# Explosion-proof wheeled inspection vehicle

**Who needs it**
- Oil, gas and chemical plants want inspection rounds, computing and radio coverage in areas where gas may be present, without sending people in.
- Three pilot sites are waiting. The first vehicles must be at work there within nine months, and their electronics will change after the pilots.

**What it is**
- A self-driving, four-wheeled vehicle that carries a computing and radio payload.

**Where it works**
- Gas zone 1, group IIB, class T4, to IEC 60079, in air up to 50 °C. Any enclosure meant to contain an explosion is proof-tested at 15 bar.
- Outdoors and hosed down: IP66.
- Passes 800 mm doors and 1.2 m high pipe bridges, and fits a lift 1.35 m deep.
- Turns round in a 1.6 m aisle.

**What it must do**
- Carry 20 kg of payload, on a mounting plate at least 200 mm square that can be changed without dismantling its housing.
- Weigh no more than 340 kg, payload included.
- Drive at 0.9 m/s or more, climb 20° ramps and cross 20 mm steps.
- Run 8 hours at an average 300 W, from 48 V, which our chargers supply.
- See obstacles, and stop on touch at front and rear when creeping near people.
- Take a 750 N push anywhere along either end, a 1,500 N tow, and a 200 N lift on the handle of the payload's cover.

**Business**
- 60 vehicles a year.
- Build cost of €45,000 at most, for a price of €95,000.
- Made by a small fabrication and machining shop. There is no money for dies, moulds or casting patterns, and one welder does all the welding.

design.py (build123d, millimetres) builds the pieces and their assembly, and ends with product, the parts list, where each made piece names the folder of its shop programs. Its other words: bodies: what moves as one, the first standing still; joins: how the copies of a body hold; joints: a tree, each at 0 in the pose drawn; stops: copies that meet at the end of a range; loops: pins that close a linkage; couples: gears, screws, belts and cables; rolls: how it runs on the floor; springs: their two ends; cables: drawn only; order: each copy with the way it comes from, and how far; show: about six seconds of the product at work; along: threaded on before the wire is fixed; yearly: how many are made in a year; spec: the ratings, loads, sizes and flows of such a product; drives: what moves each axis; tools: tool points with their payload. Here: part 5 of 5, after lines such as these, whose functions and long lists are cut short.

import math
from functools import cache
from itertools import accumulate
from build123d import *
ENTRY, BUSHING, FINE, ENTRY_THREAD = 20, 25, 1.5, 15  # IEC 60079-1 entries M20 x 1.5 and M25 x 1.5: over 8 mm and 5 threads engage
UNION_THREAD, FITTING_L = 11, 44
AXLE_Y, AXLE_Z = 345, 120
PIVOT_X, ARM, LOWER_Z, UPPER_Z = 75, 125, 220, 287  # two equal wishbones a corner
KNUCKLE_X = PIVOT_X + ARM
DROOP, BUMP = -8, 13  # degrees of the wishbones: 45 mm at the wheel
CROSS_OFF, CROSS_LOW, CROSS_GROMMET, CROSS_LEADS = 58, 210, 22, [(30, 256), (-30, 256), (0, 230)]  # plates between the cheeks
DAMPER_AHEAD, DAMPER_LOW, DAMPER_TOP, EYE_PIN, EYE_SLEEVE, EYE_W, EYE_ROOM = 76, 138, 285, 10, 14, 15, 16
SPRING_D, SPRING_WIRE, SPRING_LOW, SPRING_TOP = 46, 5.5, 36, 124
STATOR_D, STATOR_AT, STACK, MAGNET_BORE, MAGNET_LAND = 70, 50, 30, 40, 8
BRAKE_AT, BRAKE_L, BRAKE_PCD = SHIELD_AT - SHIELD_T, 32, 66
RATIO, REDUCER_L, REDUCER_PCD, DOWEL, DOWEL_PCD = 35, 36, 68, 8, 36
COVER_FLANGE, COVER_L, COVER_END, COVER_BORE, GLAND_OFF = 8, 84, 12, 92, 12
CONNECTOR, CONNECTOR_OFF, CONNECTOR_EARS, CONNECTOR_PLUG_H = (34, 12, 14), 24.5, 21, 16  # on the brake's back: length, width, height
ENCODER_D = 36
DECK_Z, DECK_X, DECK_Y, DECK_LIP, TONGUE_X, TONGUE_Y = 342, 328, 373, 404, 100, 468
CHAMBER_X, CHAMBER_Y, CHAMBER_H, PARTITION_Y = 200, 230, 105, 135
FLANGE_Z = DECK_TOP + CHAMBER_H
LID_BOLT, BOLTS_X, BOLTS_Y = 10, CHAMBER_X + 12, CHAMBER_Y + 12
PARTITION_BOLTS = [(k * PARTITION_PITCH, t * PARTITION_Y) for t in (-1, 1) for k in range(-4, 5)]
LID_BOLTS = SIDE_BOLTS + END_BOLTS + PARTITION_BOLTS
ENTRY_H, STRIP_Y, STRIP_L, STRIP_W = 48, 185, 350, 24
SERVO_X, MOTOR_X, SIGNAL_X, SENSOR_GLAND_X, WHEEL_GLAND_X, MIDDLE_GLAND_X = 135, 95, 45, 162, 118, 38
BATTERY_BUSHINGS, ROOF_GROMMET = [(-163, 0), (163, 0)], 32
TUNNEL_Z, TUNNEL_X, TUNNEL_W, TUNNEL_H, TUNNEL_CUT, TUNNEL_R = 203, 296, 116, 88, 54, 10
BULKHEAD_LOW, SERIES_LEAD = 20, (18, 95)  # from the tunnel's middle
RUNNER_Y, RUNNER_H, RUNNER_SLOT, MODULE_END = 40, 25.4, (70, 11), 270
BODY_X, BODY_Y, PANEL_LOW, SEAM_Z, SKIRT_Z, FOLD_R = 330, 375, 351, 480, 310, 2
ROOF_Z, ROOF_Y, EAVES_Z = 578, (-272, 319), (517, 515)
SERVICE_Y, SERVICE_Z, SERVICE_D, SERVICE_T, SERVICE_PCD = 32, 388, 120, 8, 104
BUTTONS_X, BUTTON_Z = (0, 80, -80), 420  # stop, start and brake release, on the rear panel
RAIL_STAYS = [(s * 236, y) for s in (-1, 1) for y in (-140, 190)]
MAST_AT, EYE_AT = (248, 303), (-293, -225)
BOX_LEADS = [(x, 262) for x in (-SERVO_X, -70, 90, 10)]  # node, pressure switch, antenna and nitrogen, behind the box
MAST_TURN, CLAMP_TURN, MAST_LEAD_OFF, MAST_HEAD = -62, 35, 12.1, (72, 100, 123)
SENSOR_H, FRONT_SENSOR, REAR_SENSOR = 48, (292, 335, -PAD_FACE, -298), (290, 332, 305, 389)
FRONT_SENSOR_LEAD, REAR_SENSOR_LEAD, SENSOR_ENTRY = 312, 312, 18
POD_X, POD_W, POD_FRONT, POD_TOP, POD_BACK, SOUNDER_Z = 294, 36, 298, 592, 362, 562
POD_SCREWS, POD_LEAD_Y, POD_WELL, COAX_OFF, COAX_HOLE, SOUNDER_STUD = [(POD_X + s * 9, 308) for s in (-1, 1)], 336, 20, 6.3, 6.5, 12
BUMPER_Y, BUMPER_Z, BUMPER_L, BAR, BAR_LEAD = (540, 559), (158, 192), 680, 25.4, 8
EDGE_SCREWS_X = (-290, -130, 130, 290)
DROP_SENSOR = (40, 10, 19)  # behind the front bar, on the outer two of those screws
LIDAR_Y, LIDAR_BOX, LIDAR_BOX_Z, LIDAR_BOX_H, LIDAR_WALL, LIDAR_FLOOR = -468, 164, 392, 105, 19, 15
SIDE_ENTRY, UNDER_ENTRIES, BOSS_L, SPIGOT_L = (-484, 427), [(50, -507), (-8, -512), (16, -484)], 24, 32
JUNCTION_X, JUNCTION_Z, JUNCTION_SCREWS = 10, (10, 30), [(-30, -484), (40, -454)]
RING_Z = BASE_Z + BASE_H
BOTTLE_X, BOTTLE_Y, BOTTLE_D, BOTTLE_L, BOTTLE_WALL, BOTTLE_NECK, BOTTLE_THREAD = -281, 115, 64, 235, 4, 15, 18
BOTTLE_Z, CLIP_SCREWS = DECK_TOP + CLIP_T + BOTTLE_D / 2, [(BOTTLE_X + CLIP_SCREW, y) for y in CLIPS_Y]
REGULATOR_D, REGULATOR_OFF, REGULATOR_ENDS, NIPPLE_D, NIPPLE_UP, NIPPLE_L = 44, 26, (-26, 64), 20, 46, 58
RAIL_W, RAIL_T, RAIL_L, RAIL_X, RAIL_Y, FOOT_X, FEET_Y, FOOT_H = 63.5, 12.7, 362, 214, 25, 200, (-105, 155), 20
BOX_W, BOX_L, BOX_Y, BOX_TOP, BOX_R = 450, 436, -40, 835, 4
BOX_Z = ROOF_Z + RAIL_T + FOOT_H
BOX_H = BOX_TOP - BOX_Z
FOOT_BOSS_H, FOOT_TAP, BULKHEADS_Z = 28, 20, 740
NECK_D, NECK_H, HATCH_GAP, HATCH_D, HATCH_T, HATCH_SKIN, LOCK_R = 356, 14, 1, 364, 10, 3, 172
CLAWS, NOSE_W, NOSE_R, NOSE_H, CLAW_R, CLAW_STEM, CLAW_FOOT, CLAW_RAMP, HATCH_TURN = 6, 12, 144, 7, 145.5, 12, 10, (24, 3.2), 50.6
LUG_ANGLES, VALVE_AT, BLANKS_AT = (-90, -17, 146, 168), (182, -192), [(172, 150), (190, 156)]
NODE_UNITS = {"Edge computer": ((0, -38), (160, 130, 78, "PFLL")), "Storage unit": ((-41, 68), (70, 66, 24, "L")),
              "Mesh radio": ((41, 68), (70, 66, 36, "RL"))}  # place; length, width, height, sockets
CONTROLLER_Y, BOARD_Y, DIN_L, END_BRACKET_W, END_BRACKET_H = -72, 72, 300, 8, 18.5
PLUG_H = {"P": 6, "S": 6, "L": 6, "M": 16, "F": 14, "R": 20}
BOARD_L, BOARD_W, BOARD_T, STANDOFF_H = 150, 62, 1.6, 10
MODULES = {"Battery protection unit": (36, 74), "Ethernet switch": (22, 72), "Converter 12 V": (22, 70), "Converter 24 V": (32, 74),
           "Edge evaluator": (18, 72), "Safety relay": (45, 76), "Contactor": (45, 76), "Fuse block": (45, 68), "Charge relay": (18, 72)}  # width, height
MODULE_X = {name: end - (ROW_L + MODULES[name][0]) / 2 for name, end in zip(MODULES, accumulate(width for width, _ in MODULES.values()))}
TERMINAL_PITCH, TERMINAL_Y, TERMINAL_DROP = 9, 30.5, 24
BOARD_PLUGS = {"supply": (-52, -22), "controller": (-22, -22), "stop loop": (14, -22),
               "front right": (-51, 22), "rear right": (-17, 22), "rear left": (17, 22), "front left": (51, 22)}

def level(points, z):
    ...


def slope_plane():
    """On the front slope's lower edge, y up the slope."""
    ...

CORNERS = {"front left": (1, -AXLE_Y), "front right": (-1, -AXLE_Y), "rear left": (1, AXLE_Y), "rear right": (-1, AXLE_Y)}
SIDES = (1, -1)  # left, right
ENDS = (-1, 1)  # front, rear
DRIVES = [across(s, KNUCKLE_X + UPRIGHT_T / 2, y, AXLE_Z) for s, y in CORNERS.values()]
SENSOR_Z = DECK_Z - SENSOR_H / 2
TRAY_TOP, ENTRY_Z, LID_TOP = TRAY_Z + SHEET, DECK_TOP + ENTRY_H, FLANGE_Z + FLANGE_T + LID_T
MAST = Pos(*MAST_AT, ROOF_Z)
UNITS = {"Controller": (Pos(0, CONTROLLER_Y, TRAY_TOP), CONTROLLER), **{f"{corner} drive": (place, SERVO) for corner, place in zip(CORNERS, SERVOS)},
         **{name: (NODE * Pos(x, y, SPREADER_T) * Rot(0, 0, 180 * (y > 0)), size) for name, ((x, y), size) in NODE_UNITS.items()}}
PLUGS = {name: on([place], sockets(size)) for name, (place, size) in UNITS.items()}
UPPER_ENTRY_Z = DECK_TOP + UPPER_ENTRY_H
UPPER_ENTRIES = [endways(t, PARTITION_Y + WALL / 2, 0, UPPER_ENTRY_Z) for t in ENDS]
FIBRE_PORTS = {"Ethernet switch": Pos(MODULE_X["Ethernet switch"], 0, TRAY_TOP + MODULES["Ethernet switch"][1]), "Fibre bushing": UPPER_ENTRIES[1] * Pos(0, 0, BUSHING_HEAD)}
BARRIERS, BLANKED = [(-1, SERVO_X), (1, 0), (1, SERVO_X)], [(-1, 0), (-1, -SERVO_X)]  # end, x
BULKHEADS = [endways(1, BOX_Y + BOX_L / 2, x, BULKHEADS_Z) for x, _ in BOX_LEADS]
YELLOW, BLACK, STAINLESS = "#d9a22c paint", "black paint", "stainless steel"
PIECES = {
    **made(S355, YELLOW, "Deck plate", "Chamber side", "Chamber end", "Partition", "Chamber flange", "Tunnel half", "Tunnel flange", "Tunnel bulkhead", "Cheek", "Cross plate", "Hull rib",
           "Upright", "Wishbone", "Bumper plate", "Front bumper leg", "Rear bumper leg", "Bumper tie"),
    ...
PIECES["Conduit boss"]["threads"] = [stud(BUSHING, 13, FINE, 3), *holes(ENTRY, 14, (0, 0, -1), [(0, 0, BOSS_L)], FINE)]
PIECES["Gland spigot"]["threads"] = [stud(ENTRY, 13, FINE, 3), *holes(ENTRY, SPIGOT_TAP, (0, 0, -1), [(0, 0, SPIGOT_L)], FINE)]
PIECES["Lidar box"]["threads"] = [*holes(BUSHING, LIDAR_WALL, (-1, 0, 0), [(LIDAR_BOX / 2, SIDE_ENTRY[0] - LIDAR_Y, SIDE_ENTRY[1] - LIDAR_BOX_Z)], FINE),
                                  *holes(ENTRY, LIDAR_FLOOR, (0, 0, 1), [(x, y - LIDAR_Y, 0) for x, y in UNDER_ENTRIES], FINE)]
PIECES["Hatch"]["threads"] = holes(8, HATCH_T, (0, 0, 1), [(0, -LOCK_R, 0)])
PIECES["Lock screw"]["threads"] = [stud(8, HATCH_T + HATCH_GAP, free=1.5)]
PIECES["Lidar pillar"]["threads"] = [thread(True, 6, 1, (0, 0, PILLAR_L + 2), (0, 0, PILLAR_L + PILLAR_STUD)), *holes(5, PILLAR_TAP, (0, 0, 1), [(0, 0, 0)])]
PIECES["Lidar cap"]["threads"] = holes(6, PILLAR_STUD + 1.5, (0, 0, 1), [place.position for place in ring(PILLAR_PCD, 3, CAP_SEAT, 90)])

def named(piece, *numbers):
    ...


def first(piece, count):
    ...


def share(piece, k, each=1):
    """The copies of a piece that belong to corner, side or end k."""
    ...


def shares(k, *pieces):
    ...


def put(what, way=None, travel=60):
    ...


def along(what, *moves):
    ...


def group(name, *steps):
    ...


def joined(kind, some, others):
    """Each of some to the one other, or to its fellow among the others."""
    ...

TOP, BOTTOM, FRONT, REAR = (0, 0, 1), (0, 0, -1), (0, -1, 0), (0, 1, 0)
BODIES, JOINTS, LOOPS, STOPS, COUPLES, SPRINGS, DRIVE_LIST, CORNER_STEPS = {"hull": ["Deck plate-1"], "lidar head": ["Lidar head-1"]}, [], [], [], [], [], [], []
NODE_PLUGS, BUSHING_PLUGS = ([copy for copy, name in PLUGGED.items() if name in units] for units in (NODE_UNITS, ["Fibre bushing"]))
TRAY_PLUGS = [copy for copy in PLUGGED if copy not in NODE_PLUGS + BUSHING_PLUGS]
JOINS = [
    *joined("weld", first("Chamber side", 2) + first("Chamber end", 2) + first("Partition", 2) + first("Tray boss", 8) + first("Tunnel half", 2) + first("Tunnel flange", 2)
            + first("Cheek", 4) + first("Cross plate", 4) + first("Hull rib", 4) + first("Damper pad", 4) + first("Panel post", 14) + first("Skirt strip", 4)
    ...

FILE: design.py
for k, (corner, (s, y)) in enumerate(CORNERS.items()):
    def of(piece, each=1, k=k):
        return share(piece, k, each) if each > 1 else share(piece, k)[0]

    lower, upper = of("Wishbone", 2)
    out, inward, end, swing = (s, 0, 0), (-s, 0, 0), (0, y / AXLE_Y, 0), (0, -s, 0)
    eye, axle = (s * KNUCKLE_X, y - DAMPER_AHEAD), (s * KNUCKLE_X, y, AXLE_Z)
    BODIES |= {
        f"{corner} lower arm": [lower, *of("Wishbone bush", 4)[:2], of("Outer pivot", 2)[0]],
        f"{corner} upper arm": [upper, *of("Wishbone bush", 4)[2:], of("Outer pivot", 2)[1]],
        f"{corner} knuckle": shares(k, "Upright", ("Upright bush", 4), "Damper sleeve", "Damper washer", "Lower damper bolt", "Spindle", "Stator", "Windings",
                                    ("Rotor bearing outer", 2), "Wave washer", "End shield", ("Shield screw", 3),
                                    "Brake", ("Brake screw", 3), "Encoder", "Drive socket", "Drive plug", ("Encoder screw", 4),
                                    "Motor cover O-ring", "Motor cover", ("Drive bolt", 6), "Drive gland", "Clocking dowel",
                                    ("Wheel bearing inner", 2), "Preload shim", "Reducer housing", ("Reducer screw", 6)),
        f"{corner} damper body": [of("Damper body")], f"{corner} damper rod": [of("Damper rod")],
        f"{corner} rotor": shares(k, "Rotor shaft", "Magnet ring", ("Rotor bearing inner", 2), ("Key", 2), "Brake disc", "Encoder ring", "Reducer sun"),
        f"{corner} wheel": shares(k, "Wheel hub", ("Wheel bearing outer", 2), "Lip seal", "Reducer carrier", "Drive flange", ("Drive dowel", 3), "Hub cap O-ring", ("Drive flange screw", 6),
                                  "Hub cap", ("Hub cap screw", 6), ("Cap dowel", 2), "Rim", "Tyre", "Tyre ring", ("Wheel bolt", 8)),
    }
    lift = [round(ARM * math.sin(math.radians(a)), 1) for a in (DROOP, BUMP)]
    JOINTS += [
        {"name": f"{corner} suspension", "type": "hinge", "on": "hull", "moves": f"{corner} lower arm", "at": (s * PIVOT_X, y, LOWER_Z), "axis": swing, "range": [DROOP, BUMP],
         "holds_by": [of("Damper spring"), of("Damper body")]},
        {"name": f"{corner} upper wishbone", "type": "hinge", "on": "hull", "moves": f"{corner} upper arm", "at": (s * PIVOT_X, y, UPPER_Z), "axis": swing},
        {"name": f"{corner} knuckle pivot", "type": "hinge", "on": f"{corner} lower arm", "moves": f"{corner} knuckle", "at": (s * KNUCKLE_X, y, LOWER_Z), "axis": swing},
        {"name": f"{corner} damper eye", "type": "hinge", "on": f"{corner} knuckle", "moves": f"{corner} damper body", "at": (*eye, DAMPER_LOW), "axis": swing},
        {"name": f"{corner} damper", "type": "slide", "on": f"{corner} damper body", "moves": f"{corner} damper rod", "at": (*eye, DAMPER_LOW), "axis": BOTTOM, "range": lift},
        {"name": f"{corner} wheel", "type": "hinge", "on": f"{corner} knuckle", "moves": f"{corner} wheel", "at": axle, "axis": (1, 0, 0)},
        {"name": f"{corner} rotor", "type": "hinge", "on": f"{corner} knuckle", "moves": f"{corner} rotor", "at": axle, "axis": (1, 0, 0)},
    ]
    LOOPS += [{"between": [f"{corner} upper arm", f"{corner} knuckle"], "at": (s * KNUCKLE_X, y, UPPER_Z), "axis": swing},
              {"between": [f"{corner} damper rod", "hull"], "at": (*eye, DAMPER_TOP), "axis": swing}]
    STOPS += [{"joint": f"{corner} suspension", "at": BUMP, "between": [of("Upright"), of("Bump stop")]},
              {"joint": f"{corner} suspension", "at": DROOP, "between": [of("Damper rod"), of("Damper body")]}]
    SPRINGS += [{"copy": of("Damper spring"), "from": [f"{corner} damper body", (*eye, DAMPER_LOW + SPRING_LOW)], "to": [f"{corner} damper rod", (*eye, DAMPER_LOW + SPRING_TOP)]}]
    COUPLES += [{"follows": f"{corner} rotor", "drive": f"{corner} wheel", "ratio": RATIO, "between": [of("Reducer sun"), of("Reducer carrier")], "unit": True}]
    DRIVE_LIST += [{"joint": f"{corner} wheel", "by": [of("Stator"), of("Magnet ring")], "rated": 63, "peak": 100, "speed": 510, "brake": True}]
    JOINS += [
        *joined("press", of("Wishbone bush", 4), [lower, lower, upper, upper]), *joined("press", of("Upright bush", 4), of("Upright")),
        [of("Stator"), of("Spindle"), "glue"], *joined("glue", [of("Magnet ring"), of("Encoder ring")], of("Rotor shaft")), [of("Tyre ring"), of("Rim"), "glue"],
        *joined("press", of("Rotor bearing inner", 2), of("Rotor shaft")),
        *joined("press", [*of("Wheel bearing outer", 2), of("Lip seal"), *of("Cap dowel", 2)], of("Wheel hub")), *joined("press", of("Drive dowel", 3), of("Drive flange")),
        [of("Clocking dowel"), of("Upright"), "press"], [of("Tyre"), of("Rim"), "press"], [of("Tyre"), of("Rim"), "glue"],
    ]
    rotor_bearings, wheel_bearings = (list(zip(of(f"{name} bearing inner", 2), of(f"{name} bearing outer", 2))) for name in ("Rotor", "Wheel"))
    CORNER_STEPS += [
        group(f"{corner} corner",
              put(of("Spindle")), put(shares(k, "Stator", "Windings"), inward, 120),
              group(f"{corner} rotor set", put(of("Rotor shaft")), put(of("Magnet ring"), inward, 130), put(list(rotor_bearings[0]), inward)),
              put(f"@{corner} rotor set", inward, 160), put(list(rotor_bearings[1]), out, 40),
              group(f"{corner} shield", put(of("End shield")), put(of("Wave washer"), out, 20)), put(f"@{corner} shield", inward, 70), put(of("Shield screw", 3), inward),
              put(of("Key", 2)[0], (0, s, 0), 8), put(of("Key", 2)[1], (0, s, 0), 20), put(shares(k, "Brake", "Brake disc"), inward), put(of("Brake screw", 3), inward),
              put(shares(k, "Encoder", "Encoder ring"), inward, 30), put(shares(k, "Drive socket", "Drive plug"), inward, 30), put(of("Encoder screw", 4), inward),
              group(f"{corner} hub", put(of("Wheel hub")), put(list(wheel_bearings[0]), inward), put(of("Lip seal"), inward), put(list(wheel_bearings[1]), out, 80),
                    put(of("Cap dowel", 2), out, 20)),
              put(f"@{corner} hub", out, 100), put(of("Preload shim"), out, 70), put(shares(k, "Reducer housing", "Reducer sun", "Reducer carrier"), out, 70), put(of("Reducer screw", 6), out, 70),
              group(f"{corner} flange", put(of("Drive flange")), put(of("Drive dowel", 3), inward, 30), put(of("Hub cap O-ring"), inward, 30)),
              put(f"@{corner} flange", out, 40), put(of("Drive flange screw", 6), out, 30),
              group(f"{corner} tyre", put(of("Rim")), put(of("Tyre"), out, 120), put(of("Tyre ring"), out, 30)),
              put(f"@{corner} tyre", out, 140), put(of("Wheel bolt", 8), out), put(of("Hub cap"), out, 30), put(of("Hub cap screw", 6), out, 30),
              group(f"{corner} upright", put(of("Upright")), put(of("Upright bush", 4)[::2], FRONT, 20), put(of("Upright bush", 4)[1::2], REAR, 20), put(of("Clocking dowel"), inward, 40)),
              put(f"@{corner} upright", inward, 80), put(of("Motor cover O-ring"), inward, 40), put(of("Motor cover"), inward, 70), put(of("Drive bolt", 6), inward, 130),
              put(of("Drive gland"), inward, 20),
              *[step for j, arm in enumerate((lower, upper)) for step in (
                  group(f"{corner} arm {j + 1}", put(arm), put(of("Wishbone bush", 4)[2 * j], FRONT, 20), put(of("Wishbone bush", 4)[2 * j + 1], REAR, 20)),
                  put(f"@{corner} arm {j + 1}", inward), put(of("Outer pivot", 2)[j], REAR, 80))]),
        group(f"{corner} strut", put(shares(k, "Damper body", "Damper rod", "Damper spring")), put(of("Damper mount"), TOP, 40), put(of("Upper damper pin"), FRONT)),
        put(f"@{corner} strut", BOTTOM, 220), put(of("Mount bolt", 2), BOTTOM, 220), put(of("Bump stop"), BOTTOM, 250),
        along(f"@{corner} corner", (25 * s, 0, 0), (0, 0, -320)), put(of("Inner pivot", 2), end, 150),
        put(of("Damper sleeve"), FRONT, 30), put(of("Damper washer"), FRONT, 30), put(of("Lower damper bolt"), FRONT),
    ]

BODIES["hatch"] = ["Hatch-1", "Hatch O-ring-1", "Hatch boss-1", "Hatch handle-1", *first("Handle brace", 2), *first("Hatch spoke", 2), *first("Hatch lug", 4), *first("Hatch claw", CLAWS), "Lock screw-1"]
JOINTS += [
    {"name": "lidar", "type": "hinge", "on": "hull", "moves": "lidar head", "at": (0, LIDAR_Y, RING_Z), "axis": TOP},
    {"name": "hatch", "type": "hinge", "on": "hull", "moves": "hatch", "at": (0, BOX_Y, BOX_TOP + NECK_H), "axis": TOP, "range": [0, HATCH_TURN],  # it lifts out from 20 degrees on
     "holds_by": ["Lock screw-1", "Hatch neck-1"]},  # the lock screw rides with the hatch, and is backed off a turn first
]
STOPS += [{"joint": "hatch", "at": angle, "between": ["Hatch claw-1", "Hatch neck-1"]} for angle in (0, HATCH_TURN)]


def per_side(*pieces, travel=60):
    """Steps that bring these pieces in from the left and from the right."""
    return [put(shares(k, piece), (s, 0, 0), travel) for piece in pieces for k, s in enumerate(SIDES)]


ORDER = [
    put("Deck plate-1"), put(first("Panel post", 14), TOP), put(first("Tray boss", 8) + first("Entry boss", 12), TOP), put(first("Bushing boss", 2), BOTTOM),
    group("chambers", put("Chamber flange-1"), put(first("Partition", 2), BOTTOM), put(first("Chamber side", 2), BOTTOM, 120), put(first("Chamber end", 2), BOTTOM, 120)),
    put("@chambers", TOP, 180), put("Tunnel bulkhead-1", BOTTOM),
    *[step for k, t in enumerate(ENDS) for step in (group(f"tunnel half {k + 1}", put(share("Tunnel half", k)), put(share("Battery runner", k), (0, -t, 0))), put(f"@tunnel half {k + 1}", (0, t, 0), 120))],
    *per_side("Tunnel flange"), put(first("Cheek", 4), BOTTOM), put(first("Cross plate", 4) + first("Hull rib", 4), BOTTOM, 170), put(first("Damper pad", 4), BOTTOM, 170),
    put(first("Skirt strip", 4), BOTTOM), put("Lidar bracket-1", TOP),

    # The welded hull is stress relieved at 600 C and straightened to 1 mm; only then are its flame paths, pivots and threads cut
    put(first("Cross plate grommet", 6), REAR, 20), put("Bulkhead grommet-1", (1, 0, 0), 330), put(first("Lid dowel", 2), TOP),
    put(first("Floor gland", 10) + ["Entry barrier-4", "Blanking plug-3"], BOTTOM, 30), put(["Entry barrier-1", *first("Blanking plug", 2)], FRONT),
    put(["Wall gland-1", *named("Entry barrier", 2, 3)], REAR, 30), put(first("Battery bushing", 2), TOP, 130),
    *[along([*share("Partition bushing", k, 4), upper], (0, 40 * t, 0), (0, 0, 120)) for k, (t, upper) in enumerate(zip(ENDS, ("Charge bushing-1", "Fibre bushing-1")))],
    put(["Charging socket-1", "Isolator-1"], (-1, 0, 0), 150), put(["Main fuse-1", "Conduit union-1"], (1, 0, 0), 150), put(first("Terminal strip", 2), TOP, 120), put(first("Strip screw", 4), TOP, 130),
    group("tray", put("Control tray-1"), put(first("Tray nut", 12) + first("Standoff nut", 6), BOTTOM, 20), put("Mounting rail-1", TOP),
          *[put(f"{name}-1", (1, 0, 0), 290) for name in MODULES],  # each also snaps on and off from above, by its sprung foot
          put(first("End bracket", 2), TOP, 90), put(first("Mounting rail screw", 2), TOP, 90),
          put(first("Servo drive", 4) + ["Controller-1"], TOP), put(first("Unit screw", 10), TOP, 80), put(first("Board standoff", 6), TOP),
          put("Brake board-1", TOP, 80), put(first("Board screw", 6), TOP, 80)),
    # The tails of all potted entries stand upright while the tray is lowered, and are then landed or plugged in from above
    put("@tray", TOP, 130), put(first("Tray screw", 4), TOP, 130), put(TRAY_PLUGS, TOP, 80), along(BUSHING_PLUGS, (0, 16, 0), (0, 0, 80)),
    *per_side("Battery module", travel=330), *per_side("Battery retainer", ("Retainer screw", 4)),
    *[step for k, s in enumerate(SIDES) for step in (
        group(f"battery cover {k + 1}", put(share("Battery cover", k)), put(share("Battery cover seal", k), (-s, 0, 0), 20)), put(f"@battery cover {k + 1}", (s, 0, 0)))],
    *per_side(("Battery cover screw", 12)),

    *[put(shares(k, "Front sensor", "Front sensor face"), (s, 0, 0)) for k, s in enumerate(SIDES)], put(first("Rear sensor", 2), REAR), put(first("Sensor screw", 8), TOP),
    put(first("Front guard", 2) + first("Rear guard", 2), BOTTOM, 20), put(first("Guard screw", 8), BOTTOM, 30),
    *CORNER_STEPS,
    put(["Left front bracket-1", "Right front bracket-1"], FRONT, 80), put(first("Front bracket screw", 4) + first("Front bracket bolt", 2), FRONT), put(first("Bracket top screw", 2), TOP),
    *per_side("Rear bracket", ("Rear bracket screw", 4)),
    *[step for k, (t, leg) in enumerate(zip(ENDS, ("Front bumper leg", "Rear bumper leg"))) for step in (
        group(f"bumper {k + 1}", put(share("Bumper plate", k)), put(first(leg, 2), BOTTOM), put(share("Bumper tie", k), BOTTOM),
              *([put("Drag strap-1", REAR, 120), put(first("Strap screw", 2), REAR)] if t > 0 else []),
              put(share("Bumper bar", k), (0, t, 0)), put(share("Bumper bar bolt", k, 2), BOTTOM), put(shares(k, "Edge carrier", "Safety edge"), (0, t, 0)),
              *([put(named("Edge screw", 3, 4, 5, 6), FRONT)] if t > 0 else [put(first("Drop sensor", 2), REAR), put(first("Edge screw", 2) + first("Drop sensor screw", 2), REAR), *per_side("Leg screw")])),
        put(f"@bumper {k + 1}", (0, t, 0), 100), put(share("Bumper frame bolt", k, 4), TOP))],
    put("Bar end screw-1", (-1, 0, 0)), put("Bar end screw-2", (1, 0, 0)),

    group("lidar box", put("Lidar box-1"), group("conduit entry", put("Conduit boss-1"), put("Conduit bush-1", (-1, 0, 0), 40)), put("@conduit entry", (1, 0, 0)),
          put(["Conduit union-2", "Earth screw-1"], (1, 0, 0)), put("Sensor barrier-1", BOTTOM), put("Lidar box seal-1", TOP, 20),
          put(first("Gland spigot", 2), BOTTOM), put(first("Lidar box gland", 2), BOTTOM), put("Junction block-1", TOP, 100), put(first("Junction screw", 2), TOP, 100)),
    put("@lidar box", FRONT, 100), put(first("Lidar box screw", 4), REAR, 30),
    group("lidar", put("Lidar base-1"), put(["Lidar motor-1", "Lidar head-1"], TOP), put(first("Lidar screw", 2), BOTTOM), put("Lidar O-ring-1", TOP, 100),
          group("window", put("Lidar ring-1"), put("Lidar window-1", TOP)), put("@window", TOP, 100), put(first("Lidar ring screw", 8), TOP, 120),
          group("lidar cap", put("Lidar cap-1"), put(first("Lidar pillar", 3), BOTTOM)), put("@lidar cap", TOP, 110), put(first("Pillar screw", 3), BOTTOM)),
    put("@lidar", TOP), put(first("Lidar base screw", 4), TOP),

    # Every outside lead is on its strip before the lid goes on; those of top cover and box end in plugs
    group("lid", put("Chamber lid-1"), put("Lid seal-1", BOTTOM, 20)), put("@lid", TOP),
    put(first("Lid bolt seal", len(PARTITION_BOLTS)) + first("Lid bolt seal lip", len(PARTITION_BOLTS)), TOP), put(first("Lid bolt", len(LID_BOLTS)), TOP),
    group("gas store", put("Nitrogen bottle-1"), put("Gas regulator-1", FRONT), put(first("Bottle clip", 2), REAR, 210)), put("@gas store", TOP, 170), put(first("Clip screw", 2), TOP, 90),
    put(first("Stay stud", 9), TOP), put(first("Stay", 9), TOP),
    *[step for k, (s, panel) in enumerate(zip(SIDES, ("Left panel-1", "Right panel-1"))) for step in (
        group(f"side {k + 1}", put(panel), put(share("Clinch nut", k, 6), (-s, 0, 0), 20), put(share("Seam strip", k), TOP)), put(f"@side {k + 1}", (s, 0, 0)))],
    *per_side("Front corner cover", "Rear corner cover", ("Side screw", 8), ("Skirt screw", 2)),
    put("Service cover-1", (1, 0, 0)), put("Isolator bezel-1", (-1, 0, 0)), *per_side(("Service cover screw", 6)),
    put(first("Access plate", 2), TOP, 200), put("Front panel-1", TOP, 200), put(first("Front screw", 12), FRONT, 20),

    group("top cover", put("Top cover-1"), *per_side("Cover band"), put("Drip strip-1", REAR),
          put(named("Clinch nut", 16, 17, 18, 19), -slope_plane().z_dir, 8), put(first("Slope screw", 4), slope_plane().z_dir),
          put(first("Roof grommet", len(BOX_LEADS)), TOP, 20), group("liner", put("Notch liner-1"), put(named("Clinch nut", 13, 14, 15), REAR, 20)), put("@liner", BOTTOM, 80),
          put(first("Liner screw", 3), FRONT), put("Eye bolt-1", TOP), put("Eye bolt nut-1", BOTTOM), put("Rear pod-1", TOP), put(first("Pod screw", 2), BOTTOM), put("Sounder-1", REAR)),
    put("@top cover", TOP, 120), *per_side(("Top cover screw", 2)), put(named("Top cover screw", 5, 6), FRONT), put(named("Top cover screw", 7, 8), REAR), put(first("Roof screw", 4), TOP),
    group("rear panel", put("Rear panel-1"), put(["Stop button-1", "Start button-1", "Release key-1"], REAR), put(first("Button nut", 3), FRONT)),
    along("@rear panel", (0, 44, 0), (0, 0, 20), (0, 15, 0), (0, 0, 260)), put(first("Rear screw", 8), REAR),
    put("Mast post-1", TOP), put("Mast screw-1", TOP, 150), put("Antenna clamp-1", TOP), put("Antenna-1", TOP),
    put(first("Clamp screw", 2), (math.sin(math.radians(CLAMP_TURN)), -math.cos(math.radians(CLAMP_TURN)), 0)),

    group("box", put("Box tub-1"), put(first("Foot boss", 4) + first("Weld stud", 4), TOP), put("Box hood-1", TOP, 240), put(["Hatch neck-1", "Lifting loop-1"], TOP),
          put("Corner handle-1", (-1, -1, 0)), put(["Fill valve-1", *first("Blanking screw", 2)], TOP),
          *[along(nut, (0, 0, -20), (-x, BOX_Y - y, 0), (0, 0, 80)) for nut, (x, y) in zip(["Fill valve nut-1", *first("Blanking nut", 2)], [VALVE_AT, *BLANKS_AT])],
          put(["Node connector-1", "Pressure switch-1", "Antenna feedthrough-1", "Gas inlet-1"], REAR),
          *[along(f"Box gland nut-{k + 1}", (0, -30, 0), (-x, 30 - BOX_L / 2, 0), (0, 0, 140)) for k, (x, _) in enumerate(BOX_LEADS)],
          group("node", put("Heat spreader-1"), put([f"{name}-1" for name in NODE_UNITS], TOP), put(first("Node screw", 6), TOP, 90)),
          put("@node", TOP, 260), put(first("Spreader washer", 4), TOP, 250), put(first("Spreader nut", 4), TOP, 250), put(NODE_PLUGS, TOP, 250),
          put(first("Box mount", 4), BOTTOM), put(first("Deck rail", 2), BOTTOM), put(first("Box mount screw", 4), BOTTOM)),
    put("@box", TOP), put(first("Deck rail screw", 4), TOP), put("Antenna plug-1", REAR, 30),
    group("hatch", put("Hatch-1"), put(["Hatch boss-1", *first("Hatch lug", 4)], TOP), put(first("Hatch spoke", 2), TOP), put(first("Handle brace", 2), TOP),
          put("Hatch handle-1", TOP), put(first("Hatch claw", CLAWS), BOTTOM), put("Hatch O-ring-1", BOTTOM, 40)),
    {**put("@hatch", TOP), "turn": {"at": (0, BOX_Y, BOX_TOP), "axis": TOP, "angle": 30}}, put("Lock screw-1", TOP),
]


BLACK_SHEATH, RED_SHEATH, ORANGE_SHEATH, GREY_SHEATH, BLUE_SHEATH, YELLOW_SHEATH = (f"{colour} rubber" for colour in ("black", "red", "orange", "grey", "blue", "yellow"))
BRAID = STAINLESS
MAIN, BUS, MOTOR_LEAD, ARMOURED, EDGE_LEAD, CONDUIT, COAX, SIGNAL, NET, THIN, FIBRE, HOSE = 8, 6.5, 8, 12, 14, 22, 6.1, 6, 4.5, 4, 3, 6  # diameters
LOW, MIDDLE, HIGH = FLANGE_Z - 9, FLANGE_Z - 1, FLANGE_Z + 7  # three layers of leads under the lid
STRIP_UNDER, STRIP_IN, STRIP_OUT = ENTRY_Z - STRIP_W / 2, STRIP_Y - STRIP_W / 2, STRIP_Y + STRIP_W / 2


def lead(d, finish, *corners, body="hull", moving=None, bend=3.2):
    """A cable along straight runs, with a bend of so many diameters at each corner; moving: the body of its last bend and end."""
    points = [Vector(p) for p in corners]
    ways = [(b - a).normalized() for a, b in zip(points, points[1:])]
    stations = [(points[0], ways[0])]
    for corner, before, after in zip(points[1:], ways, ways[1:]):
        reach = bend * d * math.tan(math.radians(before.get_angle(after)) / 2)
        stations += [(corner - before * reach, before), (corner + after * reach, after)]
    stations.append((points[-1], ways[-1]))
    bodies = [body] * (len(stations) - 3) + [moving or body] * 3
    return {"d": d, "finish": finish, "through": [[b, [round(v, 2) for v in p], [round(v, 4) for v in w]] for b, (p, w) in zip(bodies, stations)]}


def terminal(name, end, k):
    """Terminal k of a rail module, on its front (-1) or rear shoulder."""
    width, height = MODULES[name]
    return (MODULE_X[name] + (k - (width // TERMINAL_PITCH - 1) / 2) * TERMINAL_PITCH, end * TERMINAL_Y, TRAY_TOP + height - TERMINAL_DROP)


def plug(name, k):
    """Plug k of a cased unit, in the order of its sockets."""
    return tuple((PLUGS[name][k] * Pos(0, 0, PLUG_H[UNITS[name][1][3][k]])).position)


def fibre_plug(name):
    return tuple((FIBRE_PORTS[name] * Pos(0, 0, PLUG_H["F"])).position)


def board(name):
    x, y = BOARD_PLUGS[name]
    return (x, BOARD_Y + y, TRAY_TOP + STANDOFF_H + BOARD_T)


def rise(start, height):
    return start, (*start[:2], height)


def drop(end, height):
    return rise(end, height)[::-1]


def arch(d, finish, start, end, height, *via):
    return lead(d, finish, *rise(start, height), *level(via, height), *drop(end, height))


def to_strip(d, finish, start, height, end, x, dz=0, via=(), y=PARTITION_Y - 23):
    """From a terminal over the tray, down the partition and through a bushing to a wiring chamber's strip."""
    return lead(d, finish, *rise(start, height), *level(via, height), (x, end * y, height), (x, end * y, ENTRY_Z + dz), (x, end * STRIP_IN, ENTRY_Z + dz))


def charge_lead(finish, start, height, dx, dz, x, via=()):
    """From the charge relay through the front partition's upper bushing, and down on to the strip."""
    y, z = 24 - PARTITION_Y, UPPER_ENTRY_Z + dz
    return lead(THIN, finish, *rise(start, height), *level(via, height), (dx, y, height), (dx, y, z), (dx, 25 - STRIP_Y, z), *drop((x, -STRIP_Y, ENTRY_Z + STRIP_W / 2), z))


def up_from_battery(s, y):
    """From a module's socket along the tunnel's neck to under its bushing."""
    neck = DECK_Z - 36
    return *rise((s * BATTERY_SOCKET[0], y, BATTERY_SOCKET[1]), neck), (s * BATTERY_BUSHINGS[1][0], y, neck)


def from_battery(d, finish, s, y, height, end):
    way = up_from_battery(s, y)
    return lead(d, finish, *way, (*way[-1][:2], height), *drop(end, height))


def from_side_wall(s, y, height):
    """From the main fuse's or the isolator's entry up to a layer of leads."""
    return (s * (CHAMBER_X - ENTRY_THREAD), y, SERVICE_Z), *rise((s * (CHAMBER_X - 41), y, SERVICE_Z), height)


def inside_wall(finish, end, x):
    """The tails of a barrier in a chamber's end, to the strip."""
    return lead(SIGNAL, finish, (x, end * (CHAMBER_Y - ENTRY_THREAD), ENTRY_Z), (x, end * STRIP_OUT, ENTRY_Z))


def up_to_box(k, low):
    """The last run of a lead, up through a roof grommet to its plug on the box's back."""
    return (*BOX_LEADS[k], low), (*BOX_LEADS[k], BULKHEADS_Z), (BULKHEADS[k] * Pos(0, 0, FITTING_L)).position


def in_box(d, finish, k, end, aside=0):
    inner = (BULKHEADS[k] * Pos(aside, 0, -ENTRY_THREAD)).position
    return lead(d, finish, inner, (inner.X, inner.Y - 30, BULKHEADS_Z), *drop(end, BULKHEADS_Z))


def floor(end, x, low):
    """The last run of a lead, up through a floor gland to a strip."""
    return drop((x, end * STRIP_Y, STRIP_UNDER), low)


def through_plates(k):
    """A straight run through grommet k of both front cross plates."""
    x, z = CROSS_LEADS[k]
    return (x, -450, z), (x, -230 if x == 0 else -250, z)


def in_drive(k, *points):
    return [(DRIVES[k] * Pos(*p)).position for p in points]


BATTERY_SOCKET, JUNCTION = (MODULE_END + 6, TUNNEL_Z + 43), [LIDAR_BOX_Z + LIDAR_FLOOR + z for z in JUNCTION_Z]
MAST_LEAD = [(MAST * Rot(0, 0, MAST_TURN) * Pos(0, y, z)).position for y, z in ((0, MAST_HEAD[2]), (0, 114), (MAST_LEAD_OFF, 97), (MAST_LEAD_OFF, 52))]
BARRIER_Y, BAR_BACK = CHAMBER_Y + FITTING_L, [y - BAR / 2 for y in BUMPER_Y]
DROP_LEAD = [(EDGE_SCREWS_X[3] - DROP_SENSOR[0] / 2, 5, -8), (100, 5, -8), (80, 5, -24), (32, 5, -24), (5, 5, -5)]  # behind the bar and under a leg, into the edge's sleeve
CONDUIT_WAY = [(252, SIDE_ENTRY[0], SIDE_ENTRY[1]), (268, -412, 524), (286, -338, 537), (308, -STRIP_Y, 537), (308, -STRIP_Y, ENTRY_Z)]

# Rails; a lead is drawn as one sheath with all its cores, but for the battery's single ones
#   51.2 V battery, 16 mm2: two modules in series; the plus by 100 A main fuse, protection unit and isolator, the minus by protection unit; 98 A with all four drives at their peak
#   48 V drive bus: behind the two-pole contactor, a 25 A fuse, 2 x 4 mm2 and a 30 A plug for each drive; 15 A a drive, 23 A for two seconds
#   48 V standing, 10 A fuse, 2 x 1.5 mm2: before the contactor; both converters and, by a contact of the safety relay, the node in the box, 6 A in all
#   charging, 25 A fuse, 2 x 4 mm2: the socket is dead behind both poles of the charge relay. Turning a plug home locks it and closes a pilot contact inside the socket's case,
#     which feeds the relay's coil from the charger's side, so a hand pack also powers a flat vehicle; the other pilot contact opens the safety relay as soon as a plug is in
#   24 V, 5 A: its converter; safety relay (contactor coil 0.17 A), edge evaluator, brake board (4 brakes of 0.63 A)
#   12 V, 5 A: its converter; controller, Ethernet switch, lidar, four range sensors (flameproof, their potted tails unbroken from case to floor gland)
#   intrinsically safe: each circuit begins at a barrier in its entry, so none lies in a chamber
#     24 V behind 300 ohm: rear edge, buttons, key and pressure switch; the sounder, which keeps 16.5 V at its 25 mA
#     12 V behind 100 ohm: front edge; each drop sensor on a channel of its own, which leaves it 10 V at 20 mA
# Loads and inputs
#   wheel motor, Hall sensors, encoder: the corner's servo drive, by motor plug, bushing, strip, the braided wheel cable (3 x 2.5 mm2 and 11 cores) and the drive plug
#   wheel brake: its output on the brake board, which the controller commands by RS-485; by brake lead, the same bushing and the same wheel cable
#   hub temperature: a PTC thermistor (DIN 44081) in the winding and one in the brake's body, in series from the servo drive's thermistor input, by a core of the wheel cable,
#     to the Hall sensors' 0 V. Either one hot, or the loop open or shorted, latches that drive off, and on its fault message the controller stops the other three
#   lidar: Ethernet in the conduit; 12 V and the controller's time pulse in the two leads under its box
#   range and drop sensors: the controller, by the strips
#   field outputs of lidar and range sensors: the safety relay, by the strips. With anything within a metre, and in reverse, it holds the drives to their safe speed of 0.2 m/s,
#     from which the vehicle stops in 13 of the edge's 17 mm of overtravel; from 1.07 m/s it stops in 130 mm of that metre
#   safety edges: edge evaluator, then safety relay; stop and start button, release key, sounder and pressure switch: safety relay
#   a stop has three ways out of the safety relay: the drives' torque-off in their CAN lead, the contactor (its mirror contact is read back), and the brakes' supply
#   after a bump the start button lets the controller creep away from the edge that is pressed; the release key, while it is held, lifts the brakes alone, for towing
#   node: 48 V from the rear strip and the fibre from its bushing, in one lead to the node connector; the edge computer feeds storage and radio, and its fan stirs the box's gas
#   fibre: LC plugs at switch, fibre bushing and edge computer; antenna: its tail, N plug, feedthrough and QMA plug to the radio; nitrogen: a hose from regulator to gas inlet
# To reach the tray: unplug the box's three leads and its hose, and lift it; unplug sounder and conduit behind the rear and the left panel; lift the top cover with its mast
CABLES = [
    lead(MAIN, BLACK_SHEATH, *[p for s in SIDES for p in rise((s * BATTERY_SOCKET[0], SERIES_LEAD[0], BATTERY_SOCKET[1]), TUNNEL_Z + SERIES_LEAD[1])[::s]]),
    lead(MAIN, RED_SHEATH, *up_from_battery(1, 3), (BATTERY_BUSHINGS[1][0], 3, SERVICE_Z), (CHAMBER_X - ENTRY_THREAD, SERVICE_Y - 5, SERVICE_Z)),
    lead(MAIN, RED_SHEATH, *from_side_wall(1, SERVICE_Y + 5, HIGH), *drop(terminal("Battery protection unit", 1, 2), HIGH)),
    lead(MAIN, RED_SHEATH, *from_side_wall(-1, SERVICE_Y - 5, HIGH), *drop(terminal("Battery protection unit", -1, 1), HIGH)),
    lead(MAIN, RED_SHEATH, *from_side_wall(-1, SERVICE_Y + 5, MIDDLE), *drop(terminal("Contactor", 1, 4), MIDDLE)),
    from_battery(MAIN, BLACK_SHEATH, -1, -3, MIDDLE, terminal("Battery protection unit", -1, 3)),
    from_battery(THIN, GREY_SHEATH, 1, -4, HIGH, terminal("Battery protection unit", -1, 2)), from_battery(THIN, GREY_SHEATH, -1, 4, LOW, terminal("Battery protection unit", 1, 1)),
    arch(MAIN, BLACK_SHEATH, terminal("Battery protection unit", 1, 3), terminal("Contactor", 1, 3), LOW),
    arch(MAIN, RED_SHEATH, terminal("Contactor", -1, 4), terminal("Fuse block", 1, 4), HIGH), arch(MAIN, BLACK_SHEATH, terminal("Contactor", -1, 3), terminal("Fuse block", 1, 3), MIDDLE),
    *[arch(BUS, RED_SHEATH, terminal("Fuse block", end, k), plug(f"{corner} drive", 1), height)
      for corner, end, k, height in zip(CORNERS, (1, 1, -1, -1), (2, 1, 3, 2), (LOW, HIGH, LOW, HIGH))],
    arch(BUS, RED_SHEATH, terminal("Contactor", 1, 2), terminal("Fuse block", -1, 1), MIDDLE), arch(THIN, RED_SHEATH, terminal("Fuse block", 1, 0), terminal("Converter 24 V", 1, 2), MIDDLE),
    arch(THIN, RED_SHEATH, terminal("Converter 24 V", 1, 1), terminal("Converter 12 V", 1, 0), LOW), arch(THIN, RED_SHEATH, terminal("Fuse block", -1, 0), terminal("Safety relay", -1, 4), LOW),
    arch(THIN, BLACK_SHEATH, terminal("Converter 24 V", -1, 1), terminal("Safety relay", -1, 0), LOW), arch(THIN, BLACK_SHEATH, terminal("Converter 24 V", -1, 2), terminal("Edge evaluator", 1, 0), MIDDLE),
    arch(THIN, BLACK_SHEATH, terminal("Converter 24 V", -1, 0), board("supply"), LOW), arch(THIN, GREY_SHEATH, terminal("Edge evaluator", -1, 1), terminal("Safety relay", 1, 1), LOW),
    arch(THIN, GREY_SHEATH, terminal("Safety relay", 1, 0), board("stop loop"), LOW), arch(THIN, BLACK_SHEATH, terminal("Safety relay", 1, 4), terminal("Contactor", -1, 0), LOW),
    arch(THIN, BLACK_SHEATH, terminal("Converter 12 V", -1, 1), plug("Controller", 2), LOW), arch(THIN, BLACK_SHEATH, terminal("Converter 12 V", -1, 0), terminal("Ethernet switch", 1, 1), LOW),
    arch(NET, BLUE_SHEATH, terminal("Ethernet switch", -1, 1), plug("Controller", 1), MIDDLE), arch(THIN, GREY_SHEATH, plug("Controller", 3), board("controller"), MIDDLE),
    arch(THIN, GREY_SHEATH, plug("Controller", 5), terminal("Safety relay", -1, 1), LOW), arch(THIN, GREY_SHEATH, terminal("Safety relay", -1, 3), plug("front left drive", 0), MIDDLE),
    arch(THIN, GREY_SHEATH, plug("front left drive", 2), plug("rear left drive", 0), MIDDLE), arch(THIN, GREY_SHEATH, plug("rear left drive", 2), plug("rear right drive", 0), HIGH),
    arch(THIN, GREY_SHEATH, plug("rear right drive", 2), plug("front right drive", 0), MIDDLE), arch(THIN, GREY_SHEATH, plug("front right drive", 2), terminal("Battery protection unit", -1, 0), LOW),

    to_strip(NET, BLUE_SHEATH, terminal("Ethernet switch", -1, 0), MIDDLE, -1, -SIGNAL_X - 3, -3), to_strip(THIN, RED_SHEATH, terminal("Converter 12 V", 1, 1), HIGH, -1, -SIGNAL_X + 3, -3),
    arch(BUS, RED_SHEATH, terminal("Charge relay", 1, 0), terminal("Fuse block", -1, 4), MIDDLE),
    charge_lead(RED_SHEATH, terminal("Charge relay", -1, 0), HIGH, -2.5, 2, -22), charge_lead(BLACK_SHEATH, terminal("Charge relay", -1, 1), HIGH, 2.5, 2, 22),
    charge_lead(GREY_SHEATH, terminal("Charge relay", 1, 1), MIDDLE, 0, -2.5, 0),
    to_strip(THIN, GREY_SHEATH, plug("Controller", 4), LOW, -1, SIGNAL_X + 3, 3), to_strip(THIN, GREY_SHEATH, terminal("Safety relay", -1, 2), HIGH, -1, SIGNAL_X - 4),
    to_strip(THIN, GREY_SHEATH, terminal("Edge evaluator", -1, 0), MIDDLE, -1, SIGNAL_X + 3, -3),
    to_strip(THIN, GREY_SHEATH, plug("Controller", 0), LOW, 1, -SIGNAL_X - 4),
    to_strip(THIN, RED_SHEATH, terminal("Safety relay", 1, 2), HIGH, 1, -SIGNAL_X + 3, -3),
    to_strip(THIN, GREY_SHEATH, terminal("Edge evaluator", 1, 1), MIDDLE, 1, SIGNAL_X - 3), to_strip(THIN, GREY_SHEATH, terminal("Safety relay", 1, 3), MIDDLE, 1, SIGNAL_X + 3),
    *[lead(d, finish, (ENTRY_THREAD - CHAMBER_X, -STRIP_Y, ENTRY_Z + dz), (-STRIP_L / 2, -STRIP_Y, ENTRY_Z + dz)) for d, finish, dz in ((BUS, RED_SHEATH, -2.5), (THIN, GREY_SHEATH, 4))],
    lead(FIBRE, YELLOW_SHEATH, *rise(fibre_plug("Ethernet switch"), HIGH), *drop((0, PARTITION_Y - 23, UPPER_ENTRY_Z), HIGH), (UPPER_ENTRIES[1] * Pos(0, 0, -ENTRY_THREAD)).position),
    lead(FIBRE, YELLOW_SHEATH, fibre_plug("Fibre bushing"), (0, STRIP_IN - 1, UPPER_ENTRY_Z), (-MOTOR_X, STRIP_IN - 1, UPPER_ENTRY_Z), *drop((-SERVO_X, STRIP_OUT + 12, ENTRY_Z + 4), UPPER_ENTRY_Z)),  # the node lead's
    *[inside_wall(GREY_SHEATH, end, x) for end, x in BARRIERS],
    lead(SIGNAL, GREY_SHEATH, *floor(1, MIDDLE_GLAND_X, DECK_Z + ENTRY_THREAD)),

    lead(CONDUIT, BRAID, (LIDAR_BOX / 2 + BOSS_L + 24, *SIDE_ENTRY), *CONDUIT_WAY, (CHAMBER_X + 24, -STRIP_Y, ENTRY_Z), bend=3.1),
    lead(MOTOR_LEAD, BLUE_SHEATH, (LIDAR_BOX / 2 + BOSS_L - UNION_THREAD, *SIDE_ENTRY), (JUNCTION_X + 48, *SIDE_ENTRY)),
    lead(MOTOR_LEAD, BLUE_SHEATH, (CHAMBER_X - UNION_THREAD, -STRIP_Y, ENTRY_Z), (STRIP_L / 2, -STRIP_Y, ENTRY_Z)),
    lead(MOTOR_LEAD, BLACK_SHEATH, (0, LIDAR_Y, JUNCTION[1]), (0, LIDAR_Y, RING_Z)),
    lead(ARMOURED, BRAID, *rise((*UNDER_ENTRIES[0], JUNCTION[0]), 300), *through_plates(0), *floor(-1, MIDDLE_GLAND_X, CROSS_LEADS[0][1])),
    lead(ARMOURED, BRAID, *rise((*UNDER_ENTRIES[1], JUNCTION[0]), 300), *through_plates(1), *floor(-1, -MIDDLE_GLAND_X, CROSS_LEADS[1][1])),
    lead(SIGNAL, GREY_SHEATH, *rise((*UNDER_ENTRIES[2], LIDAR_BOX_Z + ENTRY_THREAD), JUNCTION[0])),
    lead(EDGE_LEAD, BRAID, *rise((*UNDER_ENTRIES[2], LIDAR_BOX_Z - FITTING_L), 280), *through_plates(2), (8, -230, 125), (8, -360, 134), (0, -450, BUMPER_Z[0]), (0, -BAR_BACK[0], BUMPER_Z[0])),
    lead(EDGE_LEAD, BRAID, (0, BAR_BACK[1], BUMPER_Z[1]), (0, 380, BUMPER_Z[1]), *drop((MIDDLE_GLAND_X, STRIP_Y, DECK_Z - FITTING_L), BUMPER_Z[1])),
    *[lead(SIGNAL, BLUE_SHEATH, (0, t * y, z), (0, t * (y + BAR), z)) for t, y, z in zip(ENDS, BAR_BACK, BUMPER_Z)],
    *[lead(3, BLUE_SHEATH, *[(s * x, y - BAR_BACK[0], BUMPER_Z[0] + z) for x, y, z in DROP_LEAD]) for s in SIDES],

    lead(MOTOR_LEAD, BLUE_SHEATH, (0, BODY_Y - 40, BUTTON_Z), (0, 320, BUTTON_Z), (0, 290, ENTRY_Z), (0, BARRIER_Y, ENTRY_Z)),
    *[lead(THIN, BLUE_SHEATH, *[(x, y, BUTTON_Z) for x, y in ((near, BODY_Y - 40), (near, 315), (far, 315), (far, BODY_Y - 40))]) for near, far in zip((-7, 7), BUTTONS_X[:0:-1])],
    lead(SIGNAL, BLUE_SHEATH, (POD_X, POD_BACK - SOUNDER_STUD, SOUNDER_Z), (POD_X, POD_LEAD_Y - 6, SOUNDER_Z), (POD_X, POD_LEAD_Y - 6, ENTRY_Z), (SERVO_X, POD_LEAD_Y - 6, ENTRY_Z),
         (SERVO_X, BARRIER_Y, ENTRY_Z)),
    lead(9, BLACK_SHEATH, (-SERVO_X, STRIP_OUT, ENTRY_Z), *rise((-SERVO_X, 322, ENTRY_Z), 525), *up_to_box(0, 525)),
    lead(SIGNAL, BLUE_SHEATH, (SERVO_X, -BARRIER_Y, ENTRY_Z), *rise((SERVO_X, -300, ENTRY_Z), 505), *up_to_box(1, 505)),
    lead(COAX, BLACK_SHEATH, *MAST_LEAD, (POD_X - COAX_OFF, POD_LEAD_Y, 604), (POD_X - COAX_OFF, POD_LEAD_Y, 520), (285, 265, 520), *up_to_box(2, 520)),
    lead(HOSE, BLACK_SHEATH, *rise((BOTTLE_X, BOTTLE_Y - REGULATOR_OFF, BOTTLE_Z + REGULATOR_ENDS[1] + 12), 535), *up_to_box(3, 535)),
    in_box(SIGNAL, BLACK_SHEATH, 0, plug("Edge computer", 0), 3), in_box(FIBRE, YELLOW_SHEATH, 0, plug("Edge computer", 1), -4), in_box(COAX, BLACK_SHEATH, 2, plug("Mesh radio", 0)),
    arch(NET, BLUE_SHEATH, plug("Edge computer", 2), plug("Storage unit", 0), 730), arch(NET, BLUE_SHEATH, plug("Edge computer", 3), plug("Mesh radio", 1), 730),
    lead(THIN, "green rubber", (*EYE_AT, ROOF_Z - 12), (*EYE_AT, 525), *drop((-BOLTS_X, -BOLTS_Y, LID_TOP + LID_BOLT), 525)),  # bonds the top cover
    lead(THIN, "green rubber", *rise((BOX_LEADS[0][0], RAIL_STAYS[1][1] - 6, BULKHEADS_Z - 12), ROOF_Z + RAIL_T + 2.5),
         (RAIL_STAYS[1][0] + 6, RAIL_STAYS[1][1], ROOF_Z + RAIL_T + 2.5)),  # bonds the box across its rubber mounts, from the connector's earth tag to a rail screw
]

for k, (corner, (s, y)) in enumerate(CORNERS.items()):
    t, gland_z, knuckle = (1 if y > 0 else -1), AXLE_Z + GLAND_OFF, f"{corner} knuckle"
    socket_z, socket_side = BRAKE_AT - BRAKE_L - 10, CONNECTOR_OFF + CONNECTOR[1] / 2
    sensor_x, sensor_y = (REAR_SENSOR_LEAD, REAR_SENSOR[2] - SENSOR_ENTRY) if t > 0 else (FRONT_SENSOR_LEAD, FRONT_SENSOR[3] + SENSOR_ENTRY)
    sensor_way = [(sensor_x, 270, SENSOR_Z), (sensor_x + 8, STRIP_Y, 270)] if t > 0 else [(sensor_x, -255, SENSOR_Z), (sensor_x + 2, -215, 290), (335, -145, 284)]
    CABLES += [
        to_strip(MOTOR_LEAD, ORANGE_SHEATH, tuple(Vector(plug(f"{corner} drive", 3)) + (8 * s, 0, 0)), HIGH, t, s * MOTOR_X, -2.5, y=PARTITION_Y - 35),
        to_strip(THIN, BLACK_SHEATH, board(corner), LOW if t > 0 else MIDDLE, t, s * (MOTOR_X - 1), 4.5, [] if t > 0 else [(s * 62, -95)]),
        lead(ARMOURED, BRAID, *floor(t, s * WHEEL_GLAND_X, 185)[::-1], (s * 34, t * 250, gland_z), (s * 34, y, gland_z),
             *in_drive(k, (0, GLAND_OFF, BRAKE_AT - BRAKE_L - CONNECTOR[2] - CONNECTOR_PLUG_H)), moving=knuckle),
        *[lead(3, finish, *in_drive(k, (x, 31, STATOR_AT - STACK - 6.2), (x, 31, -3), (x, 40.3, -15), (x, 40.3, socket_z), (x, socket_side, socket_z)), body=knuckle)
          for x, finish in zip((-5.1, -1.7, 1.7, 5.1), (ORANGE_SHEATH, ORANGE_SHEATH, ORANGE_SHEATH, GREY_SHEATH))],  # three phases of 2.5 mm2, and the Hall sensors with the thermistor
        lead(2, BLACK_SHEATH, *in_drive(k, (-27, CONNECTOR_OFF, BRAKE_AT - BRAKE_L), (-27, CONNECTOR_OFF, socket_z), (-CONNECTOR[0] / 2, CONNECTOR_OFF, socket_z)), body=knuckle),  # the brake's coil and thermistor
        lead(2, GREY_SHEATH, *in_drive(k, (ENCODER_D / 2, 0, socket_z), (27, 0, socket_z), (27, CONNECTOR_OFF, socket_z), (CONNECTOR[0] / 2, CONNECTOR_OFF, socket_z)), body=knuckle),  # the encoder's
        lead(10, BRAID, (s * sensor_x, sensor_y, SENSOR_Z), *[(s * x, y, z) for x, y, z in sensor_way], *floor(t, s * SENSOR_GLAND_X, 270)),
    ]

product = {
    "name": "Explosion-proof wheeled inspection vehicle",
    "yearly": 60,
    "pieces": PIECES,
    "bodies": BODIES,
    "joins": JOINS,
    "joints": JOINTS,
    "loops": LOOPS,
    "stops": STOPS,
    "couples": COUPLES,
    "springs": SPRINGS,
    "rolls": {"along": FRONT, "wheels": [[f"{corner} wheel", f"Tyre-{k + 1}"] for k, corner in enumerate(CORNERS)]},
    "drives": [*DRIVE_LIST, {"joint": "lidar", "by": ["Lidar motor-1", "Lidar head-1"], "rated": 0.03, "peak": 0.08, "speed": 3600}],
    "tools": [{"on": "Box tub-1", "at": (0, BOX_Y, BOX_Z + BOX_H / 2), "payload_kg": 20}],
    "cables": CABLES,
    "order": ORDER,
    "show": [
        {"move": {"roll": 500, "lidar": 720}, "seconds": 2},
        {"move": {"front left suspension": BUMP - 1, "rear right suspension": BUMP - 1, "lidar": 1080}, "seconds": 0.7},
        {"move": {"front left suspension": 0, "rear right suspension": 0, "front right suspension": BUMP - 1, "rear left suspension": BUMP - 1, "lidar": 1440}, "seconds": 0.8},
        {"move": {"front right suspension": 0, "rear left suspension": 0, "lidar": 1800}, "seconds": 0.7},
        {"move": {"roll": 0, "lidar": 2520}, "seconds": 2},
    ],
    "spec": {"grams": 250000, "size": [1180, 700, None], "volts": 48, "watts": 300, "ip": 66, "run_hours": 8,
             "loads": [{"on": "Bumper bar-1", "newtons": 750, "way": REAR}, {"on": "Hatch handle-1", "newtons": 200, "way": TOP},
                       {"on": "Bumper tie-1", "newtons": 1500, "way": FRONT}]},
}
